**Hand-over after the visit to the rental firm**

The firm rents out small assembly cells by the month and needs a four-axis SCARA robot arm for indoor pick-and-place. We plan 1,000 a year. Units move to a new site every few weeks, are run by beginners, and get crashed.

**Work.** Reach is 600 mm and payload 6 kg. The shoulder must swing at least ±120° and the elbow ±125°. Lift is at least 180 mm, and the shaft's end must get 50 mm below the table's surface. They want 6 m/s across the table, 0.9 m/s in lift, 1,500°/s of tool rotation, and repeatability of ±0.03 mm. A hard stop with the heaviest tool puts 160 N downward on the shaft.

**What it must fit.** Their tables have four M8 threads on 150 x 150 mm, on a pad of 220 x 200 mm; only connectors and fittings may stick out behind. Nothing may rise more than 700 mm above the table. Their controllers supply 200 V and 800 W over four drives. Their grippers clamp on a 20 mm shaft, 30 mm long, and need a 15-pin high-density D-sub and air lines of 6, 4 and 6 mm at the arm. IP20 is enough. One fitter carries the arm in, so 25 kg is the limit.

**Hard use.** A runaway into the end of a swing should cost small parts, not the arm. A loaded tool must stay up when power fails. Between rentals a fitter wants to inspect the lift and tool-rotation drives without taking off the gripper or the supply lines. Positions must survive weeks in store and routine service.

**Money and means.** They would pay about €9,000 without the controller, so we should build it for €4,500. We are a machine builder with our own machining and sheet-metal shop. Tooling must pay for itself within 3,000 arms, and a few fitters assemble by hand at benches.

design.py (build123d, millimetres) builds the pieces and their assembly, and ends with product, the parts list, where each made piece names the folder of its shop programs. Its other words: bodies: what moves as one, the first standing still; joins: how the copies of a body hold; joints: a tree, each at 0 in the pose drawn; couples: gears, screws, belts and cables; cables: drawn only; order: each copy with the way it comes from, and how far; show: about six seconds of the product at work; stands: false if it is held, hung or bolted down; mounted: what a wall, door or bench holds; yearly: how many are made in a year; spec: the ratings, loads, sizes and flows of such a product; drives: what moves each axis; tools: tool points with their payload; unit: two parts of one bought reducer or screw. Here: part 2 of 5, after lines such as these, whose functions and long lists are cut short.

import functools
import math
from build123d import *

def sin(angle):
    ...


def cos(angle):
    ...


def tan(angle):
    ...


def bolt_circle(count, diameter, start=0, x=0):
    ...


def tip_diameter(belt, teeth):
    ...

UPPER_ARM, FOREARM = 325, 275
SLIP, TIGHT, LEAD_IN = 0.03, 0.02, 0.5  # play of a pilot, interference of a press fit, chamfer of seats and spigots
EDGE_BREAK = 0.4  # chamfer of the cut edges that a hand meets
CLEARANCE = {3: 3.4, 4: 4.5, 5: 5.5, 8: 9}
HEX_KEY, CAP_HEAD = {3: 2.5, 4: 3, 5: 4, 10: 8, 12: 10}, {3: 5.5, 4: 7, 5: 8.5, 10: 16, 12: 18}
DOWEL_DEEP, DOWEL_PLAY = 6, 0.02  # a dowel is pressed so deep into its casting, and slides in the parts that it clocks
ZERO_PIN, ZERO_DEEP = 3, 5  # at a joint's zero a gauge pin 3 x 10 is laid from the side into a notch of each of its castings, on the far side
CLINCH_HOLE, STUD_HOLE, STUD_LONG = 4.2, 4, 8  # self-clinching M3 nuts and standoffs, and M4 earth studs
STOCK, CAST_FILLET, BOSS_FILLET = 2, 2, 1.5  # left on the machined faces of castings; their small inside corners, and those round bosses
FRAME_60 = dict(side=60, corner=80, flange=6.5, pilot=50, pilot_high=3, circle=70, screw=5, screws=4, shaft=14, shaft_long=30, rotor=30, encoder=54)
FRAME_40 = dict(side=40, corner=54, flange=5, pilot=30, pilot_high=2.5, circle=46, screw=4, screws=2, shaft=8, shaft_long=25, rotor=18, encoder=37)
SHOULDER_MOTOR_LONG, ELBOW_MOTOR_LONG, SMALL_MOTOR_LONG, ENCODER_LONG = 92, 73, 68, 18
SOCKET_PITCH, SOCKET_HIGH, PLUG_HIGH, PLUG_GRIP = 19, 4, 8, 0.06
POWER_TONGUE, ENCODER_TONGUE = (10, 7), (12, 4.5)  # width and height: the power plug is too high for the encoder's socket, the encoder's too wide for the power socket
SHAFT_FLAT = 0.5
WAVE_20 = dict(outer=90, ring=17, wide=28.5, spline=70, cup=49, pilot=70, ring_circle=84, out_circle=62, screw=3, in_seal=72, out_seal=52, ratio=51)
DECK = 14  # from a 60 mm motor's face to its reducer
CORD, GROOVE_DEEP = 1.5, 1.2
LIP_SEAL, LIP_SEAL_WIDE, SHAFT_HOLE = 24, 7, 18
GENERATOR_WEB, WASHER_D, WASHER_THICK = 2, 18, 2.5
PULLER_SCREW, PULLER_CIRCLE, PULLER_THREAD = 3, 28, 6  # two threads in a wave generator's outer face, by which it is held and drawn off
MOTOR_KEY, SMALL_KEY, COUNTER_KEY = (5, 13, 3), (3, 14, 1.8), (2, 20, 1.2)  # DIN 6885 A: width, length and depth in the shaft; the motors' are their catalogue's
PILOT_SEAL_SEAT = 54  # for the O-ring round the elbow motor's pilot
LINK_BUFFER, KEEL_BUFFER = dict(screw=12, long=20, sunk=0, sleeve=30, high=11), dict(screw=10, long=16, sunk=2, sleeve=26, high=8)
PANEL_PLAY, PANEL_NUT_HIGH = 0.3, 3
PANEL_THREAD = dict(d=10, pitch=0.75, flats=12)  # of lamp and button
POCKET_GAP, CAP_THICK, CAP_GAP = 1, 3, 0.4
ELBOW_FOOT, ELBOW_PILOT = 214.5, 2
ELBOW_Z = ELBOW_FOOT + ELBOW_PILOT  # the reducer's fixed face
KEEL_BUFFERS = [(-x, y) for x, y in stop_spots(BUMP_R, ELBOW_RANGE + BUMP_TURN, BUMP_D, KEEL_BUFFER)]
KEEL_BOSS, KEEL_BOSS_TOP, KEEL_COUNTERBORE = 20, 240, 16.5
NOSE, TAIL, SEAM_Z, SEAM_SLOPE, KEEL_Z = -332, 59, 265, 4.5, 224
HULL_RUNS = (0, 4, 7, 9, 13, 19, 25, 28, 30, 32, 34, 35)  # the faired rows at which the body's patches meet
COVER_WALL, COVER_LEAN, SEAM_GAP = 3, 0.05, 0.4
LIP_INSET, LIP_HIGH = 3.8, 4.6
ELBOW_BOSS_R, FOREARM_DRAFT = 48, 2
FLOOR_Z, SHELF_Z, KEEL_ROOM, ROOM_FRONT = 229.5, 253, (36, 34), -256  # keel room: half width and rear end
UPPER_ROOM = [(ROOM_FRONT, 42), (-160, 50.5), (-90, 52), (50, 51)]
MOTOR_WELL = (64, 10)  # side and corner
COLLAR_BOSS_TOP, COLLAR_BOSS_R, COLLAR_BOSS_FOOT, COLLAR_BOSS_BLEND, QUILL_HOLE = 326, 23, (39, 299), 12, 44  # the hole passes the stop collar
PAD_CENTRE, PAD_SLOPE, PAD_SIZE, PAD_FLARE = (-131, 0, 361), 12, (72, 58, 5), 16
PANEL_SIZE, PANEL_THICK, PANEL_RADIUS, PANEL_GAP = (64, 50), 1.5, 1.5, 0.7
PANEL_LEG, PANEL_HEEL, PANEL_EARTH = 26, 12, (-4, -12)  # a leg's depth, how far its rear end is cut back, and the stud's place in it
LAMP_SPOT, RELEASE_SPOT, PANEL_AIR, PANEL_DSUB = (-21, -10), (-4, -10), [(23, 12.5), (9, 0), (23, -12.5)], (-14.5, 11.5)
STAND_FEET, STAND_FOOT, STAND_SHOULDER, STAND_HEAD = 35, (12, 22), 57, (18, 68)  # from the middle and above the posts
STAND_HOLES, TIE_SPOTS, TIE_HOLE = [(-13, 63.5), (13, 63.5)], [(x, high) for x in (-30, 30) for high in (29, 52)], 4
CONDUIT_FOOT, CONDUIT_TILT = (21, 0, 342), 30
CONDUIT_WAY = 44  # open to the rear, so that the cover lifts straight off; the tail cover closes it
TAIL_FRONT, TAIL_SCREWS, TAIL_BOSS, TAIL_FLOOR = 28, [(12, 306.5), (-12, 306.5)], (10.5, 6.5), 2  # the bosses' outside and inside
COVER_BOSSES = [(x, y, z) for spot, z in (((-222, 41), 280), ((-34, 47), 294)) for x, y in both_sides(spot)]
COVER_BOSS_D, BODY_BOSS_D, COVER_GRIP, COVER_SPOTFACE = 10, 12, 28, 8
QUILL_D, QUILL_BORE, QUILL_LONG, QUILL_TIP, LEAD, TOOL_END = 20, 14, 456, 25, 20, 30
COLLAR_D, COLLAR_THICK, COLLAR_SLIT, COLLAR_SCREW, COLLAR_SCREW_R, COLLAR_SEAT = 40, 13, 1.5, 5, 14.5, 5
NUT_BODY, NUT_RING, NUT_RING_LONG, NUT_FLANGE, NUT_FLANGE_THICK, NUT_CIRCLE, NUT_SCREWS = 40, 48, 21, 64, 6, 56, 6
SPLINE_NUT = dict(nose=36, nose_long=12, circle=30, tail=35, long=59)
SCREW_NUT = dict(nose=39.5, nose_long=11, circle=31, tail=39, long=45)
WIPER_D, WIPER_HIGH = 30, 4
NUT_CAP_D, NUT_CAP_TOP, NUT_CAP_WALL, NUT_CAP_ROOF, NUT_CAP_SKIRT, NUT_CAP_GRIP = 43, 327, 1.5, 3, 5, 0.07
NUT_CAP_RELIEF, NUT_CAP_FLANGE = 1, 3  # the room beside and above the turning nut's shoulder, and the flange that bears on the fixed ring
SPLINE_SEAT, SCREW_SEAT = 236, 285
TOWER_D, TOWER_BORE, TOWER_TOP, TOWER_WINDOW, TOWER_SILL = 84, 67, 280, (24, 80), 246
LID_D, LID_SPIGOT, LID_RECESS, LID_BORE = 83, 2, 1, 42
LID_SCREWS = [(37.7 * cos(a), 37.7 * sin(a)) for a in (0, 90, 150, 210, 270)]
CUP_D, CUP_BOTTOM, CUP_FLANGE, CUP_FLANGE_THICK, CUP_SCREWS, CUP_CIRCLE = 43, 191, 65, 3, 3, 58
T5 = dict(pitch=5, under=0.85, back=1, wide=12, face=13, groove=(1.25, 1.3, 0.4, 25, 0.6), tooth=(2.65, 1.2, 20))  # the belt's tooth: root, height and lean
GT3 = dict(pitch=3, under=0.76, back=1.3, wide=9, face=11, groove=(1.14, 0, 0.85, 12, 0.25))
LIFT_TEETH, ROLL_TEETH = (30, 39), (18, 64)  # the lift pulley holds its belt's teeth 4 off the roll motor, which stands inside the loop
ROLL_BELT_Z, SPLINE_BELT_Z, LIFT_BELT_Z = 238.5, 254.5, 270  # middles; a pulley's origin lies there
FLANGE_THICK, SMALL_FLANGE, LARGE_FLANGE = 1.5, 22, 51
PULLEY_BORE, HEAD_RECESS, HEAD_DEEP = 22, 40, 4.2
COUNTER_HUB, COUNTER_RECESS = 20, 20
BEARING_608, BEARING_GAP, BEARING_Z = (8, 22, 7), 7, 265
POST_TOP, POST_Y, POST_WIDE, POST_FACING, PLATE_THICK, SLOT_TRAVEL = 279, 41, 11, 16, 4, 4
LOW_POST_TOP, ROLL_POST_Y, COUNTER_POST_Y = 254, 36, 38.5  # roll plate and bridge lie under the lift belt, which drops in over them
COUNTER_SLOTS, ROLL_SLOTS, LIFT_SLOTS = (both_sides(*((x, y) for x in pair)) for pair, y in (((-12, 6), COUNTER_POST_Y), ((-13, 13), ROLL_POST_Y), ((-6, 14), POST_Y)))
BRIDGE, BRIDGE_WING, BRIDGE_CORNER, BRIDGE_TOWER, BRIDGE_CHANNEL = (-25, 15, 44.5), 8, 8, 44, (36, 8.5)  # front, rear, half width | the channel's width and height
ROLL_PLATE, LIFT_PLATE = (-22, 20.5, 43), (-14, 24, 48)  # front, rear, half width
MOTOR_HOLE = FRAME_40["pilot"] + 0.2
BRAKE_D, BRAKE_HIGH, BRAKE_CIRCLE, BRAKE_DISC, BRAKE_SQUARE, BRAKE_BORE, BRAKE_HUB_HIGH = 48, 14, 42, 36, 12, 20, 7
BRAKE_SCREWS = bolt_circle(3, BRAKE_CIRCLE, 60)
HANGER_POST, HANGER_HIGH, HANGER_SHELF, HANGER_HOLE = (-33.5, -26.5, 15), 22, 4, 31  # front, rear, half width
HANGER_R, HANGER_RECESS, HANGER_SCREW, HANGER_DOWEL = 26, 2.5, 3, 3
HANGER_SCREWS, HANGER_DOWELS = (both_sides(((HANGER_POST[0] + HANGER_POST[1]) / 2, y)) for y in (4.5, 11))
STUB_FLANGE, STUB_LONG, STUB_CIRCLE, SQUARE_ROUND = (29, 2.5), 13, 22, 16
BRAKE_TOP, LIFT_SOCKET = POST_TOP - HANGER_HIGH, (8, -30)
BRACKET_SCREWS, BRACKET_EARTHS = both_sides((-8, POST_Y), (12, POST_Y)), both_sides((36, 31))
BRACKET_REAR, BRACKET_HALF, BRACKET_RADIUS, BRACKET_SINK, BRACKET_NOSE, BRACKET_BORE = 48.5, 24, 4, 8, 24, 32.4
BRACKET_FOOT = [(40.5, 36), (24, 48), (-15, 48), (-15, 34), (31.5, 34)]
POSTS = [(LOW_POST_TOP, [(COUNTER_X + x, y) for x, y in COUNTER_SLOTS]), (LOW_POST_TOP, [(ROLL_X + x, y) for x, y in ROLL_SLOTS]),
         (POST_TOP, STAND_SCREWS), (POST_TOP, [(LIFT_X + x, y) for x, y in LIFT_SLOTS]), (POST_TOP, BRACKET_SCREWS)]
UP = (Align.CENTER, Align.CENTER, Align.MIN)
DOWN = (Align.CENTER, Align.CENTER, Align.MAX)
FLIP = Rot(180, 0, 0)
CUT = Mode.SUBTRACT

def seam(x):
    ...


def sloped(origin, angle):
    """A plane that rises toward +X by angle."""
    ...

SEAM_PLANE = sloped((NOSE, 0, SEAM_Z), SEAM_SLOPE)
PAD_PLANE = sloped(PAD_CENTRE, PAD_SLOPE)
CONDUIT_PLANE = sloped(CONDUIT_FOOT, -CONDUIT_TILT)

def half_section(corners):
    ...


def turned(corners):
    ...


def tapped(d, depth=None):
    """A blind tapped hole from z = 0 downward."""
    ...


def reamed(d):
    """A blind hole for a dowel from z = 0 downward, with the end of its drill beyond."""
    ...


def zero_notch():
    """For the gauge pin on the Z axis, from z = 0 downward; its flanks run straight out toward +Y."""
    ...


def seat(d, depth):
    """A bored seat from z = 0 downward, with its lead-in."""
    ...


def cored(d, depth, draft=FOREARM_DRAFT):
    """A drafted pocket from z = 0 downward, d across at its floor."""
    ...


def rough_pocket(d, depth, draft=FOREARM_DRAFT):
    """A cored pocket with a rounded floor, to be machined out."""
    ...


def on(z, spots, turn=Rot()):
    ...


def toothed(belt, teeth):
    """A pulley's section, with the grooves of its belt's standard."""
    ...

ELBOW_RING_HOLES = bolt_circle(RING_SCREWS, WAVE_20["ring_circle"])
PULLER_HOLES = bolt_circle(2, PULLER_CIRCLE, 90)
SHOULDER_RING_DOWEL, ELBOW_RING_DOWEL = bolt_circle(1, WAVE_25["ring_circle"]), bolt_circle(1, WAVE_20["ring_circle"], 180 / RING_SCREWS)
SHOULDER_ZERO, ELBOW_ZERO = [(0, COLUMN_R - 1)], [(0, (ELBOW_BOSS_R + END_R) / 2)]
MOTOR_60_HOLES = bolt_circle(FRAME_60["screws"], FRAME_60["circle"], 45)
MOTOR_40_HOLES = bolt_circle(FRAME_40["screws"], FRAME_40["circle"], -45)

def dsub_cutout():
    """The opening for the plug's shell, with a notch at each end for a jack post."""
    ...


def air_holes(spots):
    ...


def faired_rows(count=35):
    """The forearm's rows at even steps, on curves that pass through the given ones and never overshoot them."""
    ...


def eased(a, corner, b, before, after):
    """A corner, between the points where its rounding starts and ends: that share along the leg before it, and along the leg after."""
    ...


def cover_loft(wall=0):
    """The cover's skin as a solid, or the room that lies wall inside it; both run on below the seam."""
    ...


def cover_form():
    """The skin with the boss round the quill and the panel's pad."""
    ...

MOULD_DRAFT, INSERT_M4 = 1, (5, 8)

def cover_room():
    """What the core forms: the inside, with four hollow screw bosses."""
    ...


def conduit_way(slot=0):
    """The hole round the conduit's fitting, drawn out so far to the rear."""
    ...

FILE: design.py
@functools.cache
def cover_openings():
    """What the cavity's steel forms: the ways of quill and conduit, and the panel's window."""
    with BuildPart(mode=Mode.PRIVATE) as openings:
        with Locations((-FOREARM, 0, COLLAR_BOSS_TOP + 10)):
            add(cored(QUILL_HOLE, 20, MOULD_DRAFT))
        add(conduit_way(TAIL))
        with BuildSketch(Plane.XY.offset(PAD_CENTRE[2] - 20)):
            with Locations((PAD_CENTRE[0], 0)):
                RectangleRounded(PANEL_SIZE[0] * cos(PAD_SLOPE) + 2 * PANEL_THICK * sin(PAD_SLOPE) + 2 * PANEL_GAP, PANEL_SIZE[1] + 2 * PANEL_GAP, 2 * PANEL_GAP)
        extrude(amount=40, taper=-MOULD_DRAFT)
    return openings.part


def make_cover():
    with BuildPart() as cover:
        add(cover_form())
        add(cover_room(), mode=CUT)
        split(bisect_by=SEAM_PLANE.offset(SEAM_GAP))
        add(cover_openings(), mode=CUT)
    return cover.part


TAIL_SEATS = [Location((BRACKET_REAR, y, z), (0, 90, 0)) for y, z in TAIL_SCREWS]


@functools.cache
def tail_wedge():
    """The width of the slot, with draft toward the front."""
    with BuildPart(mode=Mode.PRIVATE) as wedge:
        with BuildSketch(Plane.YZ.offset(TAIL)):
            with Locations((0, POST_TOP)):
                Rectangle(CONDUIT_WAY - SEAM_GAP, PAD_CENTRE[2] - POST_TOP, align=(Align.CENTER, Align.MIN))
        extrude(amount=TAIL_FRONT - TAIL, taper=MOULD_DRAFT / 2)
    return wedge.part


@functools.cache
def tail_room():
    """What the tail cover's core forms: its inside, round two bosses that stand on the conduit's bracket, and the fitting's way."""
    with BuildPart(mode=Mode.PRIVATE) as room:
        add(cover_loft(COVER_WALL))
        with Locations(*TAIL_SEATS):
            Cone(TAIL_BOSS[0] / 2, TAIL_BOSS[0] / 2 + (TAIL - BRACKET_REAR) * tan(MOULD_DRAFT), TAIL - BRACKET_REAR, align=UP, mode=CUT)
        add(conduit_way())
    return room.part


@functools.cache
def tail_screw_holes():
    with BuildPart(mode=Mode.PRIVATE) as holes:
        with Locations(*TAIL_SEATS):
            Cylinder(CLEARANCE[3] / 2, TAIL_FLOOR, align=UP)
            with Locations((0, 0, TAIL - BRACKET_REAR + TAIL_FLOOR)):
                add(cored(TAIL_BOSS[1], TAIL - BRACKET_REAR, MOULD_DRAFT))
    return holes.part


def make_tail_cover():
    with BuildPart() as tail:
        add(cover_loft())
        add(tail_wedge(), mode=Mode.INTERSECT)
        add(tail_room(), mode=CUT)
        split(bisect_by=SEAM_PLANE.offset(SEAM_GAP))
        add(tail_screw_holes(), mode=CUT)
    return tail.part


def run_poles(points):
    """Points down one side of the forearm, from nose to tail, as the poles of cubic runs that meet smoothly and cross the middle square."""
    plan = [Vector(NOSE, 0), *(Vector(*row[:2]) for row in faired_rows()[1:]), Vector(TAIL, 0)]
    stations = [sum((b - a).length for a, b in zip(plan, plan[1:k + 1])) for k in range(len(plan))]
    side = [Vector(points[0].X, 0, points[0].Z), *points[1:], Vector(points[-1].X, 0, points[-1].Z)]
    ways = [Vector(0, side[1].Y / stations[1]), *((c - a) / (t - s) for a, c, s, t in zip(side, side[2:], stations, stations[2:])), Vector(0, -side[-2].Y / plan[-2].Y)]
    ways[-2] = ways[-1]
    return [[side[a], side[a] + ways[a] * third, side[b] - ways[b] * third, side[b]] for a, b in zip(HULL_RUNS, HULL_RUNS[1:]) for third in [(stations[b] - stations[a]) / 3]]


def skinned(lines, bands):
    """The solid inside patches that span each band of these lines, on both sides; a band of three rounds the corner at its middle line."""
    runs = [run_poles(line) for line in lines]
    patches = [Face.make_bezier_surface(net) for first, last in bands for net in zip(*runs[first:last + 1])]
    ends = [[Edge.make_bezier(*poles) for poles in runs[k]] for k in (0, -1)]
    return Solid(Shell([*patches, *(patch.mirror(Plane.XZ) for patch in patches), *(Face(Wire(end + [edge.mirror(Plane.XZ) for edge in end[::-1]])) for end in ends)]))


@functools.cache
def hull_loft():
    """The black body's skin, from the seam over flank and waist down to the keel."""
    ribs = []
    for x, half, *_, flank_x, flank_y, flank_z, keel_x, keel_y in faired_rows():
        rim, flank, keel = Vector(x, half, seam(x)), Vector(flank_x, flank_y, flank_z), Vector(keel_x, keel_y, KEEL_Z)
        sole = keel + Vector(keel_x - flank_x, keel_y - flank_y).normalized() * 4
        waist = keel + Vector(flank_x - keel_x, flank_y - keel_y) * 0.2 + Vector(0, 0, (flank_z - KEEL_Z) * 0.68)
        ribs.append([rim, *eased(rim, flank, waist, 0.22, 0.4), *eased(flank, waist, keel, 0.3, 0.3), *eased(waist, keel, sole, 0.4, 0.6)])
    return skinned(list(zip(*ribs)), ((0, 1), (1, 3), (3, 4), (4, 6), (6, 7), (7, 9)))


def seam_line(inset, high):
    plan = [Vector(*row[:2]) for row in faired_rows()]
    ways = [Vector(1, 0), *(((b - a).normalized() + (c - b).normalized()).normalized().cross(Vector(0, 0, 1)) for a, b, c in zip(plan, plan[1:], plan[2:])), Vector(-1, 0)]
    return [Vector(q.X, q.Y, seam(q.X) + high) for q in (p + way * inset for p, way in zip(plan, ways))]


def post(x, y, top, wide=POST_WIDE):
    """A rib from the side wall that ends in a screw boss."""
    with BuildPart(mode=Mode.PRIVATE) as rib:
        with BuildSketch(Plane.XY.offset(top)):
            with Locations((x, y + math.copysign(10, y))):
                SlotCenterToCenter(20, wide, rotation=90)
        extrude(amount=KEEL_Z - top, taper=-1)
    return rib.part


def stub(x, y, top, d):
    """A drafted boss that stands on the keel."""
    return Pos(x, y, KEEL_Z) * FLIP * cored(d, top - KEEL_Z, 1)


@functools.cache
def body_uppers():
    """What stands above the seam: the lip that guides the cover, the tower and the cover's screw bosses."""
    with BuildPart(mode=Mode.PRIVATE) as uppers:
        add(skinned([seam_line(LIP_INSET, 0), seam_line(LIP_INSET + 0.3, LIP_HIGH)], [(0, 1)]))
        posts = [stub(-FOREARM, 0, TOWER_TOP + STOCK, TOWER_D), *(stub(x, y, z + STOCK, BODY_BOSS_D) for x, y, z in COVER_BOSSES)]
        add([p.split(SEAM_PLANE.offset(1)) for p in posts])
    return uppers.part


@functools.cache
def body_room():
    """What the upper half of the die hollows out."""
    high = 320
    with BuildPart(mode=Mode.PRIVATE) as upper:
        with BuildSketch(Plane.XY.offset(SHELF_Z)) as plan:
            Polygon(*((x, -y) for x, y in UPPER_ROOM), *UPPER_ROOM[::-1], align=None)
            fillet(plan.vertices().group_by(Axis.X)[-1], 36)
            fillet([v for v in plan.vertices() if ROOM_FRONT + 1 < v.X < 0], 500)
            fillet(plan.vertices().group_by(Axis.X)[0], 4)
        extrude(amount=high - SHELF_Z, taper=-1.5)
        fillet(upper.edges().group_by(Axis.Z)[0], 2)
    with BuildPart(mode=Mode.PRIVATE) as room:
        with BuildSketch(Plane.XY.offset(FLOOR_Z)):
            with Locations(((ROOM_FRONT + 6 + KEEL_ROOM[1]) / 2, 0)):
                RectangleRounded(KEEL_ROOM[1] - ROOM_FRONT - 6, 2 * KEEL_ROOM[0], 16)
        extrude(amount=SHELF_Z - FLOOR_Z + 1, taper=-FOREARM_DRAFT)
        fillet(room.edges().group_by(Axis.Z)[0], 2)
        add(upper.part)
        add([stub(-FOREARM, 0, TOWER_TOP + STOCK, TOWER_D), stub(0, 0, ELBOW_Z + DECK + STOCK, 2 * ELBOW_BOSS_R - 6),
             *(stub(x, y, z + STOCK, BODY_BOSS_D) for x, y, z in COVER_BOSSES), *(post(x, y, KEEL_BOSS_TOP, KEEL_BOSS) for x, y in KEEL_BUFFERS)], mode=CUT)
        for top, spots in POSTS:
            add([post(x, y, top + STOCK) for x, y in spots], mode=CUT)
        add([post(x, y, z + STOCK, BODY_BOSS_D - 2) for x, y, z in COVER_BOSSES], mode=CUT)
        with Locations((-FOREARM, 0, high)):
            add(rough_pocket(TOWER_BORE - 3 * STOCK, high - SPLINE_SEAT - STOCK, 1))
            add(rough_pocket(NUT_RING - 3 * STOCK, high - FLOOR_Z - 1))
        with BuildSketch(Plane.XY.offset(TOWER_SILL)):
            for side in (1, -1):
                a, b = TOWER_WINDOW
                corners = [(25, a), (48, a), (48, a + 25), (43.5, b), (25, b)]
                Polygon(*((r * cos(t) - FOREARM, side * r * sin(t)) for r, t in corners[::side]), align=None)
        extrude(amount=high - TOWER_SILL, taper=-1)
    return room.part


@functools.cache
def body_form():
    """The outside below the seam, as cast."""
    with BuildPart(mode=Mode.PRIVATE) as form:
        add(hull_loft())
        with Locations((0, 0, SHELF_Z)):
            add(cored(2 * ELBOW_BOSS_R, SHELF_Z - ELBOW_FOOT + STOCK))
    return form.part


NUT_HOLES, CUP_HOLES = bolt_circle(NUT_SCREWS, NUT_CIRCLE), bolt_circle(CUP_SCREWS, CUP_CIRCLE, 30)
CUP_SEAT, ELBOW_RING_THREAD = KEEL_Z + CUP_FLANGE_THICK, 9


def facing_passes():
    """Where the posts are faced: level, y, and the first and last x."""
    return [(top, y, spots[0][0] - 2, spots[-1][0] + 2) for top, spots in POSTS for y in (spots[0][1], spots[1][1])]


def make_forearm_body():
    with BuildPart() as body:
        add(body_form())
        add(body_uppers())
        add(body_room(), mode=CUT)
        split(bisect_by=Plane.XY.offset(ELBOW_FOOT))
        with Locations(Pos(0, 0, ELBOW_FOOT) * FLIP):
            add(seat(WAVE_20["outer"], ELBOW_PILOT), mode=CUT)
        with Locations(*on(ELBOW_Z, ELBOW_RING_HOLES, FLIP)):
            add(tapped(3, ELBOW_RING_THREAD), mode=CUT)
        with Locations(*on(ELBOW_Z, ELBOW_RING_DOWEL, FLIP)):
            add(reamed(WAVE_20["screw"]), mode=CUT)
        with Locations(*on(ELBOW_FOOT + ZERO_DEEP, ELBOW_ZERO)):
            add(zero_notch(), mode=CUT)
        with BuildSketch(Plane.XY.offset(ELBOW_Z + DECK)):
            RectangleRounded(MOTOR_WELL[0], MOTOR_WELL[0], MOTOR_WELL[1])
        extrude(amount=SHELF_Z - ELBOW_Z, mode=CUT)
        with Locations((0, 0, ELBOW_Z + DECK)):  # bored through for the motor's pilot
            Cylinder(PILOT_SEAL_SEAT / 2, GROOVE_DEEP, align=DOWN, mode=CUT)
            with Locations((0, 0, -GROOVE_DEEP)):
                add(seat(FRAME_60["pilot"], DECK), mode=CUT)
        with Locations(*on(ELBOW_Z + DECK, MOTOR_60_HOLES)):
            add(tapped(5), mode=CUT)
        for top, y, first, last in facing_passes():
            with BuildSketch(Plane.XY.offset(top)):
                with Locations(((first + last) / 2, y)):
                    SlotCenterToCenter(last - first, POST_FACING)
            extrude(amount=2 * STOCK, mode=CUT)
        with Locations(*(place for top, spots in POSTS for place in on(top, spots))):
            add(tapped(4), mode=CUT)
        with Locations(*on(KEEL_Z, KEEL_BUFFERS, FLIP)):
            Cylinder(KEEL_COUNTERBORE / 2, KEEL_BUFFER["sunk"], align=DOWN, mode=CUT)
            Cylinder(KEEL_BUFFER["screw"] / 2, KEEL_BOSS_TOP - KEEL_Z, align=DOWN, mode=CUT)
        with Locations(*COVER_BOSSES):
            Cylinder(BODY_BOSS_D / 2 + 1, 2 * STOCK, align=UP, mode=CUT)
            Cylinder(CLEARANCE[4] / 2, COVER_GRIP, align=DOWN, mode=CUT)
            with Locations((0, 0, -COVER_GRIP)):
                Cylinder(COVER_SPOTFACE / 2, 50, align=DOWN, mode=CUT)
        with Locations((-FOREARM, 0)):
            with Locations((0, 0, TOWER_TOP)):
                Cylinder(TOWER_D / 2 + 1, 2 * STOCK, align=UP, mode=CUT)
                add(seat(TOWER_BORE, TOWER_TOP - SPLINE_SEAT), mode=CUT)
            with Locations(*on(TOWER_TOP, LID_SCREWS)):
                add(tapped(4), mode=CUT)
            with Locations((0, 0, SPLINE_SEAT)):
                add(seat(NUT_RING, SPLINE_SEAT - KEEL_Z), mode=CUT)
            with Locations((0, 0, CUP_SEAT)):
                Cylinder((CUP_FLANGE + CAP_GAP) / 2, 2 * CUP_FLANGE_THICK, align=DOWN, mode=CUT)
            for spots, d in ((NUT_HOLES, 4), (CUP_HOLES, 3)):
                with Locations(*on(CUP_SEAT, spots)):
                    Cylinder(d / 2, SPLINE_SEAT - CUP_SEAT, align=UP, mode=CUT)
    return body.part


PANEL_BEND = PANEL_RADIUS + PANEL_THICK
PANEL_FLAT = PANEL_SIZE[1] / 2 - PANEL_BEND  # half the width between the bends
PANEL_LEG_HOLES = [(p.X, p.Z) for p in (PAD_PLANE.to_local_coords(Vector(PAD_CENTRE[0] + x, 0, POST_TOP + high)) for x, high in STAND_HOLES)]


def panel_top():
    with BuildSketch(mode=Mode.PRIVATE) as top:
        Rectangle(PANEL_SIZE[0], 2 * PANEL_FLAT)
        with Locations(Pos(*PANEL_DSUB) * Rot(0, 0, 90)):
            add(dsub_cutout(), mode=CUT)
        for spots, d in (([LAMP_SPOT, RELEASE_SPOT], PANEL_THREAD["d"] + PANEL_PLAY), *air_holes(PANEL_AIR)):
            with Locations(*spots):
                Circle(d / 2, mode=CUT)
    return top.sketch


def panel_leg():
    """A leg below its bend, seen from the side."""
    half = PANEL_SIZE[0] / 2
    with BuildSketch(mode=Mode.PRIVATE) as leg:
        Polygon((-half, -PANEL_RADIUS), (-half, -PANEL_LEG), (half - PANEL_HEEL, -PANEL_LEG), (half, -PANEL_RADIUS), align=None)
        fillet(leg.vertices().group_by(Axis.Y)[0], 3)
    return leg.sketch


def bend_section(along, across):
    """A right-angled bend of the panel's sheet round the origin, in the quarter to which its edges are aligned."""
    with BuildSketch(mode=Mode.PRIVATE) as section:
        Circle(PANEL_BEND)
        Circle(PANEL_RADIUS, mode=CUT)
        Rectangle(PANEL_BEND, PANEL_BEND, align=(along, across), mode=Mode.INTERSECT)
    return section.sketch


def make_user_panel():
    with BuildPart() as panel:
        with BuildSketch(Plane.XZ.offset(PANEL_SIZE[1] / 2)):
            add(panel_leg())
            with Locations(*PANEL_LEG_HOLES):
                Circle(CLINCH_HOLE / 2, mode=CUT)
        extrude(amount=-PANEL_THICK)
        with BuildSketch(Plane.YZ):
            with Locations((-PANEL_FLAT, -PANEL_RADIUS)):
                add(bend_section(Align.MAX, Align.MIN))
        extrude(amount=PANEL_SIZE[0] / 2, both=True)
        mirror(about=Plane.XZ)
        extrude(panel_top(), PANEL_THICK)
        with Locations((PANEL_EARTH[0], -PANEL_SIZE[1] / 2, PANEL_EARTH[1])):
            Cylinder(STUD_HOLE / 2, 3 * PANEL_THICK, rotation=(90, 0, 0), mode=CUT)
    return panel.part


STAND_FOOT_HOLES = [(side * STAND_FEET, POST_Y - PANEL_SIZE[1] / 2) for side in (1, -1)]  # along the arm, and out from the web's inner face


def stand_web():
    """Upright, with y = 0 on the posts."""
    half, waist = STAND_FEET + STAND_FOOT[0] / 2, STAND_FEET
    side = [(half, PANEL_BEND), (half, 4 * PANEL_BEND), (waist, 6 * PANEL_BEND), (waist, STAND_SHOULDER), (STAND_HEAD[0], STAND_SHOULDER), STAND_HEAD]
    with BuildSketch(mode=Mode.PRIVATE) as web:
        Polygon(*side, *((-x, y) for x, y in side[::-1]), align=None)
        fillet([v for v in web.vertices() if v.Y > STAND_SHOULDER - 1], 3)
        for spots, d in ((STAND_HOLES, CLEARANCE[3]), (TIE_SPOTS, TIE_HOLE)):
            with Locations(*spots):
                Circle(d / 2, mode=CUT)
    return web.sketch


def stand_feet(start=PANEL_BEND):
    """Both feet in plan, from so far out from the web's inner face."""
    with BuildSketch(mode=Mode.PRIVATE) as feet:
        with Locations(*((x, start) for x, _ in STAND_FOOT_HOLES)):
            Rectangle(STAND_FOOT[0], STAND_FOOT[1] - start, align=(Align.CENTER, Align.MIN))
        fillet(feet.vertices().group_by(Axis.Y)[-1], 3)
        with Locations(*STAND_FOOT_HOLES):
            Circle(CLEARANCE[4] / 2, mode=CUT)
    return feet.sketch


def make_panel_stand():
    with BuildPart() as stand:
        extrude(stand_web(), PANEL_THICK)
        for x, _ in STAND_FOOT_HOLES:
            with BuildSketch(Plane.YZ.offset(x)):
                with Locations((PANEL_BEND, PANEL_BEND)):
                    add(bend_section(Align.MAX, Align.MAX))
            extrude(amount=STAND_FOOT[0] / 2, both=True)
        with BuildSketch(Plane.XZ):
            add(stand_feet())
        extrude(amount=-PANEL_THICK)
    return stand.part


BRACKET_PLANE = CONDUIT_PLANE.offset(-BRACKET_SINK)
BRACKET_HOLE = BRACKET_PLANE.origin - Vector(0, 0, POST_TOP)
BRACKET_KNEE = BRACKET_HOLE.Z - (BRACKET_REAR - BRACKET_HOLE.X) * tan(CONDUIT_TILT)  # where the outer faces of leg and top meet


def bracket_foot():
    with BuildSketch(mode=Mode.PRIVATE) as foot:
        Polygon(*((x, -y) for x, y in BRACKET_FOOT[::-1]), *BRACKET_FOOT, align=None)
        with Locations(*BRACKET_SCREWS):
            Circle(CLEARANCE[4] / 2, mode=CUT)
    return foot.sketch


def make_conduit_bracket():
    thick, inner, outer = PLATE_THICK, BRACKET_RADIUS, BRACKET_RADIUS + PLATE_THICK
    top = sloped(BRACKET_HOLE, -CONDUIT_TILT)
    nose, under = top.from_local_coords((-BRACKET_NOSE, 0, 0)), top.from_local_coords((-BRACKET_NOSE, 0, -thick))
    with BuildPart() as bracket:
        with BuildSketch(Plane.XZ) as side:
            Polygon((BRACKET_REAR - outer - 1, 0), (BRACKET_REAR, 0), (BRACKET_REAR, BRACKET_KNEE), (nose.X, nose.Z), (under.X, under.Z),
                    (BRACKET_REAR - thick, BRACKET_KNEE - thick * tan((90 - CONDUIT_TILT) / 2)), (BRACKET_REAR - thick, thick), (BRACKET_REAR - outer - 1, thick), align=None)
            fillet([v for v in side.vertices() if abs(v.X - BRACKET_REAR + thick) < 0.01], inner)
            fillet([v for v in side.vertices() if abs(v.X - BRACKET_REAR) < 0.01], outer)
        extrude(amount=BRACKET_HALF, both=True)
        extrude(bracket_foot(), thick, dir=(0, 0, 1))
        with Locations(top.location):
            Cylinder(BRACKET_BORE / 2, thick, align=DOWN, mode=CUT)
        with Locations(*BRACKET_EARTHS):
            Cylinder(4 / 2, thick, align=UP, mode=CUT)
        with Locations(*(Pos(0, 0, -POST_TOP) * place for place in TAIL_SEATS)):
            Cylinder(3 / 2, thick, align=DOWN, mode=CUT)
    return bracket.part


# ================================================================ Lift and roll drives
LID_FLOOR = SCREW_SEAT - TOWER_TOP
TOWER_LID = [(LID_BORE, -LID_SPIGOT), (TOWER_BORE - SLIP, -LID_SPIGOT, LEAD_IN), (TOWER_BORE - SLIP, 0), (LID_D, 0), (LID_D, LID_FLOOR + LID_RECESS, LEAD_IN),
             (NUT_FLANGE + 0.2, LID_FLOOR + LID_RECESS, 0.3), (NUT_FLANGE + 0.2, LID_FLOOR), (LID_BORE, LID_FLOOR, LEAD_IN)]


def make_tower_lid():  # the nut has 0.1 of play in its recess, so that the quill lines it up
    with BuildPart() as lid:
        revolve(half_section(TOWER_LID), Axis.Z)
        for spots, d in ((LID_SCREWS, CLEARANCE[4]), (NUT_HOLES, 4)):
            with Locations(*spots):
                Cylinder(d / 2, 4 * LID_FLOOR, mode=CUT)
    return lid.part


NUT_CAP_HIGH = NUT_CAP_TOP - SCREW_SEAT - NUT_RING_LONG  # above the ring that it sits on
NUT_CAP_SEAT, NUT_CAP_HOLLOW = NUT_RING - NUT_CAP_GRIP, NUT_CAP_D - 2 * NUT_CAP_WALL
NUT_CAP = [(PULLEY_BORE, NUT_CAP_HIGH - NUT_CAP_ROOF), (NUT_CAP_HOLLOW, NUT_CAP_HIGH - NUT_CAP_ROOF), (NUT_CAP_HOLLOW, NUT_CAP_RELIEF, 0.3), (NUT_BODY + 2 * NUT_CAP_RELIEF, NUT_CAP_RELIEF),
           (NUT_BODY + 2 * NUT_CAP_RELIEF, 0), (NUT_CAP_SEAT, 0), (NUT_CAP_SEAT, -NUT_CAP_SKIRT, 0.3), (NUT_RING + 2 * NUT_CAP_WALL, -NUT_CAP_SKIRT),
           (NUT_RING + 2 * NUT_CAP_WALL, NUT_CAP_FLANGE, LEAD_IN), (NUT_CAP_D, NUT_CAP_FLANGE), (NUT_CAP_D, NUT_CAP_HIGH, LEAD_IN), (PULLEY_BORE, NUT_CAP_HIGH)]


def make_nut_cap():  # it closes the cover's hole, and leads the blow of the upper bumper past the turning nut into the nut's fixed ring
    with BuildPart() as cap_:
        revolve(half_section(NUT_CAP), Axis.Z)
    return cap_.part


CUP_HIGH, CUP_WALL = CUP_SEAT - CUP_BOTTOM, 2.5
CUP_SOCKET = CUP_SEAT - (SPLINE_SEAT + NUT_FLANGE_THICK - NUT_RING_LONG) + 0.5
NUT_CUP = [(PULLEY_BORE, -CUP_HIGH, EDGE_BREAK), (CUP_D, -CUP_HIGH, 1), (CUP_D, -CUP_SOCKET - CUP_WALL), (NUT_RING + 4, -CUP_SOCKET - CUP_WALL, LEAD_IN), (NUT_RING + 4, -CUP_FLANGE_THICK),
           (CUP_FLANGE, -CUP_FLANGE_THICK, EDGE_BREAK), (CUP_FLANGE, 0, LEAD_IN), (NUT_RING + 0.1, 0, LEAD_IN), (NUT_RING + 0.1, -CUP_SOCKET), (CUP_D - 2 * CUP_WALL, -CUP_SOCKET),
           (CUP_D - 2 * CUP_WALL, 3 - CUP_HIGH), (PULLEY_BORE, 3 - CUP_HIGH)]


def make_nut_cup():
    with BuildPart() as cup:
        revolve(half_section(NUT_CUP), Axis.Z)
        with Locations(*CUP_HOLES):
            Cylinder(CLEARANCE[3] / 2, CUP_FLANGE_THICK, align=DOWN, mode=CUT)
    return cup.part


SPLINE_FACE = SPLINE_SEAT + NUT_FLANGE_THICK + SPLINE_NUT["nose_long"]
SCREW_FACE = SCREW_SEAT - SCREW_NUT["nose_long"]
SPLINE_PULLEY_HALF, SCREW_PULLEY_HALF, PULLEY_SCREWS = 6.5, 7, 4


def nut_pulley_section(tip, half, nose, face):
    """Its seat for the nut's nose opens downward, the recess for the screw heads upward."""
    return [(PULLEY_BORE, face), (nose, face), (nose, -half, LEAD_IN), (tip, -half), (tip, half), (HEAD_RECESS, half, LEAD_IN), (HEAD_RECESS, half - HEAD_DEEP), (PULLEY_BORE, half - HEAD_DEEP)]


SPLINE_PULLEY = nut_pulley_section(tip_diameter(GT3, ROLL_TEETH[1]), SPLINE_PULLEY_HALF, SPLINE_NUT["nose"], SPLINE_FACE - SPLINE_BELT_Z)
SCREW_PULLEY = nut_pulley_section(tip_diameter(T5, LIFT_TEETH[1]), SCREW_PULLEY_HALF, SCREW_NUT["nose"], LIFT_BELT_Z - SCREW_FACE)
SPLINE_PULLEY_HOLES, SCREW_PULLEY_HOLES = bolt_circle(PULLEY_SCREWS, SPLINE_NUT["circle"]), bolt_circle(PULLEY_SCREWS, SCREW_NUT["circle"])

def from_pulley_bar(section, belt, teeth):
    """What is left of a toothed bar that is turned to this section inside its teeth."""
    rim = max(corner[0] for corner in section)
    with BuildPart(mode=Mode.PRIVATE) as pulley:
        revolve(half_section([(d + 2 if d == rim else d, *rest) for d, *rest in section]), Axis.Z)
        extrude(toothed(belt, teeth), belt["face"], dir=(0, 0, 1), both=True, mode=Mode.INTERSECT)
    return pulley.part


def nut_pulley(section, belt, teeth, holes):
    with BuildPart() as pulley:
        add(from_pulley_bar(section, belt, teeth))
        with Locations(*holes):
            Cylinder(CLEARANCE[4] / 2, 2 * belt["face"], mode=CUT)
    return pulley.part


def make_spline_pulley():
    return nut_pulley(SPLINE_PULLEY, GT3, ROLL_TEETH[1], SPLINE_PULLEY_HOLES)


def make_screw_pulley():
    return nut_pulley(SCREW_PULLEY, T5, LIFT_TEETH[1], SCREW_PULLEY_HOLES)


SMALL_END, LARGE_END = GT3["face"] / 2 + FLANGE_THICK, T5["face"] / 2 + FLANGE_THICK
SMALL_BORE = FRAME_40["shaft"]  # of the motors' pulleys, the pinion and the counter pulley


def keyway_top(key):
    """How far from the axis a hub's keyway reaches."""
    return SMALL_BORE / 2 - key[2] + key[0] + 0.2


BEARING_STACK = 2 * BEARING_608[2] + BEARING_GAP
COUNTER_WEB = -0.5  # the face that the pulley's washer bears on
COUNTER_LOW, COUNTER_HIGH = ROLL_BELT_Z + COUNTER_WEB + 0.3 - SPLINE_BELT_Z, BEARING_Z + BEARING_STACK + BRAKE_HUB_HIGH - 0.3 - SPLINE_BELT_Z
COUNTER_FLAT = BEARING_Z + BEARING_STACK - 0.5 - SPLINE_BELT_Z  # where the flat for the brake's hub begins
COUNTER_SCREW, COUNTER_THREAD, COUNTER_SHOULDER, KEY_Z = 3, 8, 11.5, (COUNTER_LOW + SMALL_END) / 2  # one key runs through pinion and pulley
COUNTERSHAFT = [(0, COUNTER_LOW), (SMALL_BORE - TIGHT, COUNTER_LOW, LEAD_IN), (SMALL_BORE - TIGHT, SMALL_END), (COUNTER_SHOULDER, SMALL_END),
                (COUNTER_SHOULDER, BEARING_Z - SPLINE_BELT_Z), (BEARING_608[0], BEARING_Z - SPLINE_BELT_Z), (BEARING_608[0], COUNTER_HIGH, LEAD_IN), (0, COUNTER_HIGH)]


def make_countershaft():
    wide, long, deep = COUNTER_KEY
    with BuildPart() as shaft:
        revolve(half_section(COUNTERSHAFT), Axis.Z)
        with Locations(Pos(0, 0, COUNTER_HIGH), Pos(0, 0, COUNTER_LOW) * FLIP):
            add(tapped(COUNTER_SCREW, COUNTER_THREAD), mode=CUT)
        with BuildSketch(Plane.YZ.offset(SMALL_BORE / 2)):
            with Locations((0, KEY_Z)):
                SlotOverall(long, wide, rotation=90)
        extrude(amount=-deep, mode=CUT)
        with Locations((BEARING_608[0] / 2 - SHAFT_FLAT, 0, COUNTER_FLAT)):
            Box(2, BEARING_608[0], 2 * BRAKE_HUB_HIGH, align=(Align.MIN, Align.CENTER, Align.MIN), mode=CUT)
    return shaft.part


COUNTER_HUB_TOP, COUNTER_TIP = SPLINE_BELT_Z - SMALL_END - ROLL_BELT_Z, tip_diameter(GT3, ROLL_TEETH[1])
COUNTER_PULLEY = [(SMALL_BORE, COUNTER_WEB), (COUNTER_RECESS, COUNTER_WEB), (COUNTER_RECESS, -GT3["face"] / 2, LEAD_IN), (COUNTER_TIP, -GT3["face"] / 2),
                  (COUNTER_TIP, GT3["face"] / 2), (COUNTER_HUB, GT3["face"] / 2), (COUNTER_HUB, COUNTER_HUB_TOP, LEAD_IN), (SMALL_BORE, COUNTER_HUB_TOP, LEAD_IN)]


def make_counter_pulley():
    with BuildPart() as pulley:
        add(from_pulley_bar(COUNTER_PULLEY, GT3, ROLL_TEETH[1]))
        Box(keyway_top(COUNTER_KEY), COUNTER_KEY[0], 3 * COUNTER_HUB_TOP, align=(Align.MIN, Align.CENTER, Align.CENTER), mode=CUT)
    return pulley.part


STUB_HOLES, STUB_NECK = bolt_circle(3, STUB_CIRCLE, 45), STUB_FLANGE[1] + 0.5
BRAKE_STUB = [(SMALL_BORE, -STUB_LONG), (SQUARE_ROUND, -STUB_LONG, LEAD_IN), (SQUARE_ROUND, -STUB_FLANGE[1]), (STUB_FLANGE[0], -STUB_FLANGE[1]), (STUB_FLANGE[0], 0, 0.3), (SMALL_BORE, 0, 0.3)]


def make_brake_stub():  # it is screwed under the lift pulley, centred by the motor's shaft, and its square turns the brake's disc
    with BuildPart() as stub_:
        revolve(half_section(BRAKE_STUB), Axis.Z)
        with BuildSketch(Plane.XY.offset(-STUB_NECK)):
            Circle(SQUARE_ROUND)
            Rectangle(BRAKE_SQUARE, BRAKE_SQUARE, mode=CUT)
        extrude(amount=-STUB_LONG, mode=CUT)
        with Locations(*STUB_HOLES):
            Cylinder(CLEARANCE[3] / 2, STUB_FLANGE[1], align=DOWN, mode=CUT)
    return stub_.part


def hanger_outline(grow=0):
    front, _, half = HANGER_POST
    with BuildSketch(mode=Mode.PRIVATE) as outline:
        with BuildLine():
            ThreePointArc((0, -HANGER_R), (HANGER_R, 0), (0, HANGER_R))
            Polyline((0, HANGER_R), (front / 3, HANGER_R), (front, half), (front, -half), (front / 3, -HANGER_R), (0, -HANGER_R))
        make_face()
        fillet([v for v in outline.vertices() if v.X < -1], 4)
        if grow:
            offset(amount=grow)
    return outline.sketch


def make_brake_hanger():
    with BuildPart() as hanger:
        with BuildSketch(Plane.XY.offset(-HANGER_RECESS)):
            add(hanger_outline())
        extrude(amount=HANGER_RECESS + HANGER_HIGH)
        with Locations(Pos(0, 0, -HANGER_RECESS) * FLIP):
            add(seat(BRAKE_D, HANGER_RECESS), mode=CUT)
        with Locations((HANGER_POST[1], 0, HANGER_SHELF)):
            Box(2 * BRAKE_D, 2 * BRAKE_D, HANGER_HIGH, align=(Align.MIN, Align.CENTER, Align.MIN), mode=CUT)
        Cylinder(HANGER_HOLE / 2, HANGER_SHELF, align=UP, mode=CUT)
        with Locations(*BRAKE_SCREWS):
            Cylinder(3 / 2, HANGER_SHELF, align=UP, mode=CUT)
        with Locations(*on(HANGER_HIGH, HANGER_SCREWS)):
            add(tapped(HANGER_SCREW), mode=CUT)
        with Locations(*on(HANGER_HIGH, HANGER_DOWELS)):
            add(reamed(HANGER_DOWEL), mode=CUT)
    return hanger.part


def tube(bore, outside, long):
    return [(bore, 0), (outside, 0), (outside, long, 0.3), (bore, long)]


INNER_SPACER, OUTER_SPACER = tube(8.1, COUNTER_SHOULDER, BEARING_GAP), tube(18, BEARING_608[1] - 0.1, BEARING_GAP)


def make_inner_spacer():
    return turned(INNER_SPACER)


def make_outer_spacer():
    return turned(OUTER_SPACER)


BRIDGE_HIGH, BRIDGE_HOLE = BEARING_Z + BEARING_STACK - LOW_POST_TOP, 18


def bridge_outline(grow=0):
    front, rear, half = BRIDGE
    with BuildSketch(mode=Mode.PRIVATE) as outline:
        with Locations(((front + rear) / 2, 0)):
            Rectangle(rear - front + 2 * grow, 2 * (half + grow))
        chamfer(outline.vertices().group_by(Axis.X)[0], BRIDGE_CORNER)
        fillet(outline.vertices(), 3)
    return outline.sketch


def make_counter_bridge():  # the spline belt runs in the channel under it, and the roll brake on its tower keeps the bearings in
    with BuildPart() as bridge:
        with BuildSketch():
            add(bridge_outline())
            with Locations(*COUNTER_SLOTS):
                SlotCenterToCenter(SLOT_TRAVEL, CLEARANCE[4], mode=CUT)
        extrude(amount=BRIDGE_WING)
        with BuildSketch():
            add(bridge_outline())
            Rectangle(2 * BRAKE_D, BRIDGE_TOWER, mode=Mode.INTERSECT)
        extrude(amount=BRIDGE_HIGH)
        Box(2 * BRAKE_D, *BRIDGE_CHANNEL, align=UP, mode=CUT)
        with Locations((0, 0, BRIDGE_HIGH)):
            add(seat(BEARING_608[1], BEARING_STACK), mode=CUT)
            Cylinder(BRIDGE_HOLE / 2, BRIDGE_HIGH, align=DOWN, mode=CUT)
        with Locations(*on(BRIDGE_HIGH, BRAKE_SCREWS)):
            add(tapped(3), mode=CUT)
    return bridge.part


def motor_plate_outline(size, slots, hole=MOTOR_HOLE):
    front, rear, half = size
    with BuildSketch(mode=Mode.PRIVATE) as outline:
        with Locations(((front + rear) / 2, 0)):
            RectangleRounded(rear - front, 2 * half, 4)
        with Locations(*slots):
            SlotCenterToCenter(SLOT_TRAVEL, CLEARANCE[4], mode=CUT)
        Circle(hole / 2, mode=CUT)
    return outline.sketch


def make_roll_plate():
    with BuildPart() as plate:
        extrude(motor_plate_outline(ROLL_PLATE, ROLL_SLOTS), PLATE_THICK)
        with Locations(*MOTOR_40_HOLES):
            Cylinder(4 / 2, PLATE_THICK, align=UP, mode=CUT)
    return plate.part


def lift_plate_outline(hole=FRAME_40["pilot"]):
    """With a tongue under the motor's flange and on to the brake's hanger."""
    front, half = HANGER_POST[0], FRAME_40["side"] / 2 + 2
    with BuildSketch(mode=Mode.PRIVATE) as outline:
        with Locations((front / 2, 0)):
            RectangleRounded(-front, 2 * half, 4)
        Circle(hole / 2, mode=CUT)
        add(motor_plate_outline(LIFT_PLATE, LIFT_SLOTS, hole))
        with Locations(LIFT_SOCKET):
            Circle(TIE_HOLE / 2, mode=CUT)
    return outline.sketch


def make_lift_plate():
    with BuildPart() as plate:
        extrude(lift_plate_outline(), PLATE_THICK)
        with Locations((0, 0, PLATE_THICK)):
            add(seat(FRAME_40["pilot"], PLATE_THICK), mode=CUT)
        for spots, d in ((MOTOR_40_HOLES, FRAME_40["screw"]), (HANGER_SCREWS, CLEARANCE[HANGER_SCREW]), (HANGER_DOWELS, HANGER_DOWEL + DOWEL_PLAY)):
            with Locations(*spots):
                Cylinder(d / 2, PLATE_THICK, align=UP, mode=CUT)
    return plate.part


STOP_COLLAR = [(QUILL_D, 0, LEAD_IN), (COLLAR_D, 0, 1), (COLLAR_D, COLLAR_THICK, 1), (QUILL_D, COLLAR_THICK, LEAD_IN)]
COLLAR_SPOTFACE = 10


def make_stop_collar():
    with BuildPart() as collar:
        revolve(half_section(STOP_COLLAR), Axis.Z)
        Box(COLLAR_D, COLLAR_SLIT, 3 * COLLAR_THICK, align=(Align.MIN, Align.CENTER, Align.CENTER), mode=CUT)
        with Locations(Location((COLLAR_SCREW_R, 0, COLLAR_THICK / 2), (-90, 0, 0))):
            Cylinder(COLLAR_SCREW / 2, COLLAR_D, align=DOWN, mode=CUT)
            Cylinder(CLEARANCE[COLLAR_SCREW] / 2, COLLAR_D, align=UP, mode=CUT)
        with BuildSketch(Plane.XZ.offset(-COLLAR_SEAT)):
            SlotCenterPoint((COLLAR_D / 2, COLLAR_THICK / 2), (COLLAR_SCREW_R, COLLAR_THICK / 2), COLLAR_SPOTFACE)
        extrude(amount=-COLLAR_D, mode=CUT)
    return collar.part


# ================================================================ Bought: fasteners and seals
def screw(section, key, top, deep):
    with BuildPart() as body:
        revolve(half_section(section), Axis.Z)
        with BuildSketch(Plane.XY.offset(top)):
            RegularPolygon(key / 2, 6, major_radius=False)
        extrude(amount=-deep, mode=CUT)
    return body.part


@functools.cache
def make_cap_screw(d, long):  # ISO 4762
    head = CAP_HEAD[d]
    return screw([(0, -long), (d, -long, 0.1 * d), (d, 0), (head, 0), (head, d, 0.09 * d), (0, d)], HEX_KEY[d], d, 0.55 * d)


@functools.cache
def make_button_screw(d, long):  # ISO 7380
    head, high = 1.9 * d, 0.55 * d
    return screw([(0, -long), (d, -long, 0.1 * d), (d, 0), (head, 0), (head, 0.15 * high), (0.9 * head, 0.4 * high), (0.78 * d, high), (0, high)], HEX_KEY[d] - 0.5, high, 0.6 * high)


def make_countersunk_screw(d, long):  # ISO 10642
    return screw([(0, -long), (d, -long, 0.1 * d), (d, -0.62 * d), (2.24 * d, 0), (0, 0)], HEX_KEY[d] - 0.5, 0, 0.44 * d)


def make_set_screw(d, long):  # ISO 4026
    return screw([(0, -long), (d, -long, 0.1 * d), (d, 0), (0, 0)], d / 2, 0, 0.39 * long)


@functools.cache
def make_ring(bore, outside, low, high):
    """Washers, inserts, standoffs, bumpers and the inner rings of bearings."""
    return turned([(bore, low), (outside, low), (outside, high), (bore, high)])


def make_bearing_outer_ring():
    return turned([(13, 0), (BEARING_608[1], 0, 0.3), (BEARING_608[1], BEARING_608[2], 0.3), (13, BEARING_608[2])])


def make_o_ring(bore):
    with BuildPart() as seal:
        Torus((bore + CORD) / 2, CORD / 2)
    return seal.part


def make_lip_seal():  # DIN 3760 A
    d = FRAME_60["shaft"]
    return turned([(d + 2, -LIP_SEAL_WIDE), (LIP_SEAL, -LIP_SEAL_WIDE, 0.4), (LIP_SEAL, 0), (LIP_SEAL - 3, 0), (LIP_SEAL - 3, -5), (d + 3.5, -5), (d + 3.5, -1), (d, -1.5), (d, -2.5), (d + 2, -5)])


def make_key(size):  # DIN 6885 A, standing along Z with its back at x = 0
    wide, long, _ = size
    with BuildPart() as key:
        with BuildSketch(Plane.YZ):
            SlotOverall(long, wide, rotation=90)
        extrude(amount=wide)
    return key.part


def make_dowel(d, long):  # ISO 2338
    return turned([(0, 0), (d, 0, 0.1 * d), (d, long, 0.1 * d), (0, long)])


def make_sleeve(buffer):
    return make_ring(CAP_HEAD[buffer["screw"]] - 0.4, buffer["sleeve"], buffer["sunk"], buffer["sunk"] + buffer["high"])


LOCK_WASHER = 0.5


def make_lock_washer():  # DIN 6798 A, pressed flat
    with BuildPart() as washer:
        Cylinder(4, LOCK_WASHER, align=UP)
        Cylinder(4.3 / 2, LOCK_WASHER, align=UP, mode=CUT)
        with PolarLocations(4, 11):
            Box(2, 0.3, LOCK_WASHER, align=UP, mode=CUT)
    return washer.part


@functools.cache
def make_hex_nut(d, flats, high):
    with BuildPart() as nut:
        with BuildSketch():
            RegularPolygon(flats / 2, 6, major_radius=False)
            Circle(d / 2, mode=CUT)
        extrude(amount=high)
    return nut.part


def make_clinch_nut():
    return turned([(3, -0.9), (CLINCH_HOLE, -0.9), (CLINCH_HOLE, 0), (6.3, 0), (6.3, 1.5), (3, 1.5)])


def make_earth_stud():
    return turned([(0, 0), (STUD_HOLE, 0), (STUD_HOLE, STUD_LONG, 0.45), (0, STUD_LONG)])


# ================================================================ Bought: motors, reducers, screw spline, brake and belts
def socket_z(long):
    """The power socket's and the encoder socket's place along a motor."""
    return ENCODER_LONG / 2 + SOCKET_PITCH - long, ENCODER_LONG / 2 - long


def tongue(grip, wide, high):
    """A plug's keyed tongue, across X, a little wider than its socket by its grip."""
    with BuildSketch(Plane.YZ, mode=Mode.PRIVATE) as shape:
        RectangleRounded(wide + grip, high, 1)
        with Locations((wide / 5, high / 2)):
            Rectangle(wide / 5, wide / 5)
    return shape.sketch


def socket(size):
    with BuildPart(mode=Mode.PRIVATE) as body:
        Box(SOCKET_HIGH, 14, 11, align=(Align.MAX, Align.CENTER, Align.CENTER))
        extrude(tongue(0, *size), 0.5 - SOCKET_HIGH, mode=CUT)
    return body.part


def servo_plug(size):
    with BuildPart() as plug:
        Box(PLUG_HIGH, 14, 11, align=(Align.MIN, Align.CENTER, Align.CENTER))
        fillet(plug.edges().filter_by(Axis.X), 1.5)
        extrude(tongue(PLUG_GRIP, *size), 1 - SOCKET_HIGH)
    return plug.part


def make_motor_plug():
    return servo_plug(POWER_TONGUE)


def make_encoder_plug():
    return servo_plug(ENCODER_TONGUE)


def rotor_section(frame, long, gap=0.0):
    shaft, core, disc = frame["shaft"] - TIGHT + gap, frame["rotor"] + 10 * gap, frame["encoder"] - 14 + 10 * gap
    rear, mid = ENCODER_LONG + 10 - long, ENCODER_LONG / 2 - long
    return [(0, mid - 1 - 20 * gap), (disc, mid - 1 - 20 * gap), (disc, mid + 20 * gap), (shaft, mid + 20 * gap), (shaft, rear - gap), (core, rear - gap), (core, gap - 12), (shaft, gap - 12),
            (shaft, frame["shaft_long"], LEAD_IN), (0, frame["shaft_long"])]


def make_motor_stator(frame, long):
    with BuildPart() as case:
        with BuildSketch():
            Rectangle(frame["side"], frame["side"])
            Circle(frame["corner"] / 2, mode=Mode.INTERSECT)
            with PolarLocations(frame["circle"] / 2, frame["screws"], 45):
                Circle(CLEARANCE[frame["screw"]] / 2, mode=CUT)
        extrude(amount=-frame["flange"])
        with BuildSketch(Plane.XY.offset(-frame["flange"])):
            add(motor_outline(frame))
        extrude(amount=frame["flange"] + ENCODER_LONG - long)
        add(turned([(0, 0), (frame["pilot"] - TIGHT, 0), (frame["pilot"] - TIGHT, frame["pilot_high"], 0.3), (0, frame["pilot_high"])]))
        add(turned(rotor_section(frame, long, 0.06)), mode=CUT)
        with Locations((frame["side"] / 2 + SOCKET_HIGH, 0, socket_z(long)[0])):
            add(socket(POWER_TONGUE))
    return case.part


def motor_outline(frame):
    with BuildSketch(mode=Mode.PRIVATE) as outline:
        Rectangle(frame["side"], frame["side"])
        with PolarLocations(frame["circle"] / 2 - frame["screw"] - 0.5, 4, 45):
            Rectangle(frame["side"], frame["side"], align=(Align.MIN, Align.CENTER), mode=CUT)
    return outline.sketch


def make_encoder(frame, long):
    with BuildPart() as cap_:
        with BuildSketch(Plane.XY.offset(-long)):
            add(motor_outline(frame))
        extrude(amount=ENCODER_LONG)
        chamfer(cap_.edges().group_by(Axis.Z)[0], 1.5)
        add(turned(rotor_section(frame, long, 0.06)), mode=CUT)
        with Locations((frame["side"] / 2 + SOCKET_HIGH, 0, socket_z(long)[1])):
            add(socket(ENCODER_TONGUE))
    return cap_.part


SHAFT_THREAD = 12
MOTOR_KEY_AT = Pos(FRAME_60["shaft"] / 2 - MOTOR_KEY[2], 0, FRAME_60["shaft_long"] - 0.7 - MOTOR_KEY[1] / 2)
SMALL_KEY_AT = Pos(FRAME_40["shaft"] / 2 - SMALL_KEY[2], 0, FRAME_40["shaft_long"] - 4 - SMALL_KEY[1] / 2)


def make_motor_rotor(frame, long):
    large = frame is FRAME_60
    with BuildPart() as rotor:
        revolve(half_section(rotor_section(frame, long)), Axis.Z)
        with Locations(MOTOR_KEY_AT if large else SMALL_KEY_AT):
            add(make_key(MOTOR_KEY if large else SMALL_KEY), mode=CUT)
        if large:
            with Locations((0, 0, frame["shaft_long"])):
                Cylinder(5 / 2, SHAFT_THREAD, align=DOWN, mode=CUT)
    return rotor.part


HAT_FLANGE, OUTPUT_THREAD, CAM_SUNK = 4, 8.5, 2
SHAFT_END = FRAME_60["shaft_long"] - DECK  # above a reducer's fixed face


def seal_groove(bore, z):
    return make_ring(bore, bore + 4.6, z - GROOVE_DEEP, z + GROOVE_DEEP)


def raceway(d, z, gap=0.0):
    """The track of the rollers or balls between two rings, as a ridge on the inner one."""
    return [(d + gap, z - 2 - gap / 4), (d + 4 + 1.5 * gap, z), (d + gap, z + 2 + gap / 4)]


def make_flexspline(wave, holes, dowel):
    cup = wave["cup"]
    with BuildPart() as hat:
        revolve(half_section([(wave["pilot"], 0, 0.3), (wave["outer"] - TIGHT, 0, 0.3), (wave["outer"] - TIGHT, HAT_FLANGE), (cup + 1.6, HAT_FLANGE), (cup + 1.6, wave["wide"] - 1),
                              (cup, wave["wide"] - 1), (cup, HAT_FLANGE - 1), (wave["pilot"], HAT_FLANGE - 1)]), Axis.Z)
        add(seal_groove(wave["in_seal"], 0), mode=CUT)
        for spots, d in ((holes, CLEARANCE[wave["screw"]]), (dowel, wave["screw"] + DOWEL_PLAY)):
            with Locations(*spots):
                Cylinder(d / 2, HAT_FLANGE, align=UP, mode=CUT)
    return hat.part


def make_roller_outer_ring(wave, holes, dowel):
    with BuildPart() as outer:
        revolve(half_section([(wave["spline"] + 0.08, HAT_FLANGE), (wave["outer"] - TIGHT, HAT_FLANGE), (wave["outer"] - TIGHT, wave["ring"], 0.3), (wave["spline"] + 0.08, wave["ring"]),
                              *raceway(wave["spline"], wave["ring"] / 2 + 2, 0.08)[::-1]]), Axis.Z)
        for spots, d in ((holes, CLEARANCE[wave["screw"]]), (dowel, wave["screw"] + DOWEL_PLAY)):
            with Locations(*spots):
                Cylinder(d / 2, wave["ring"], align=UP, mode=CUT)
    return outer.part


def make_roller_inner_ring(wave):
    return turned([(wave["cup"] + 4, HAT_FLANGE + 1), (wave["spline"], HAT_FLANGE + 1), *raceway(wave["spline"], wave["ring"] / 2 + 2), (wave["spline"], wave["ring"] + 1), (wave["cup"] + 4, wave["ring"] + 1)])


def make_circular_spline(wave, holes, dowel):
    with BuildPart() as spline:
        revolve(half_section([(wave["cup"] + 1.8, wave["ring"] + 1), (wave["spline"] - TIGHT, wave["ring"] + 1), (wave["spline"] - TIGHT, wave["wide"], 0.3), (wave["cup"] + 1.8, wave["wide"])]), Axis.Z)
        add(seal_groove(wave["out_seal"], wave["wide"]), mode=CUT)
        for spots, d in ((holes, wave["screw"]), (dowel, wave["screw"] + DOWEL_PLAY)):
            with Locations(*on(wave["wide"], spots)):
                Cylinder(d / 2, OUTPUT_THREAD, align=DOWN, mode=CUT)
    return spline.part


def make_wave_generator(wave):
    shaft, cam, hub = FRAME_60["shaft"], wave["cup"] - 0.1, 26
    with BuildPart() as generator:
        revolve(half_section([(shaft, 3, LEAD_IN), (hub, 3), (hub, wave["wide"] - 11), (cam, wave["wide"] - 11), (cam, wave["wide"] - CAM_SUNK), (WASHER_D + 1, wave["wide"] - CAM_SUNK),
                              (WASHER_D + 1, SHAFT_END + GENERATOR_WEB), (8, SHAFT_END + GENERATOR_WEB), (8, SHAFT_END), (shaft, SHAFT_END)]), Axis.Z)
        Box(shaft / 2 + 2.3, MOTOR_KEY[0], SHAFT_END, align=(Align.MIN, Align.CENTER, Align.MIN), mode=CUT)
        with Locations(*on(wave["wide"] - CAM_SUNK, PULLER_HOLES)):
            Cylinder(PULLER_SCREW / 2, PULLER_THREAD, align=DOWN, mode=CUT)
    return generator.part


NUT_THREAD, GROOVE_R, GROOVE_CENTRE = 9, 1.6, QUILL_D / 2 + 0.8


def make_nut_ring():
    with BuildPart() as outer:
        revolve(half_section([(NUT_BODY + 0.08, 0), (NUT_FLANGE, 0, 0.3), (NUT_FLANGE, NUT_FLANGE_THICK), (NUT_RING - TIGHT, NUT_FLANGE_THICK), (NUT_RING - TIGHT, NUT_RING_LONG, LEAD_IN),
                              (NUT_BODY + 0.08, NUT_RING_LONG), *raceway(NUT_BODY, 15, 0.08)[::-1], *raceway(NUT_BODY, 6, 0.08)[::-1]]), Axis.Z)
        with Locations(*NUT_HOLES):
            Cylinder(CLEARANCE[4] / 2, NUT_FLANGE_THICK, align=UP, mode=CUT)
    return outer.part


def make_nut(size, holes, wiper=0):
    bore, low, high = QUILL_D + 0.05, -size["nose_long"], size["long"] - size["nose_long"]
    with BuildPart() as nut:
        revolve(half_section([(bore, low), (size["nose"] - TIGHT, low, LEAD_IN), (size["nose"] - TIGHT, 0), (NUT_BODY, 0), *raceway(NUT_BODY, 6), *raceway(NUT_BODY, 15), (NUT_BODY, NUT_RING_LONG),
                              (size["tail"], NUT_RING_LONG), (size["tail"], high, 1.5), (bore, high)]), Axis.Z)
        if wiper:
            add(make_ring(bore, WIPER_D, high, high + wiper))
        with Locations(*on(low, holes)):
            Cylinder(4 / 2, NUT_THREAD, align=UP, mode=CUT)
    return nut.part
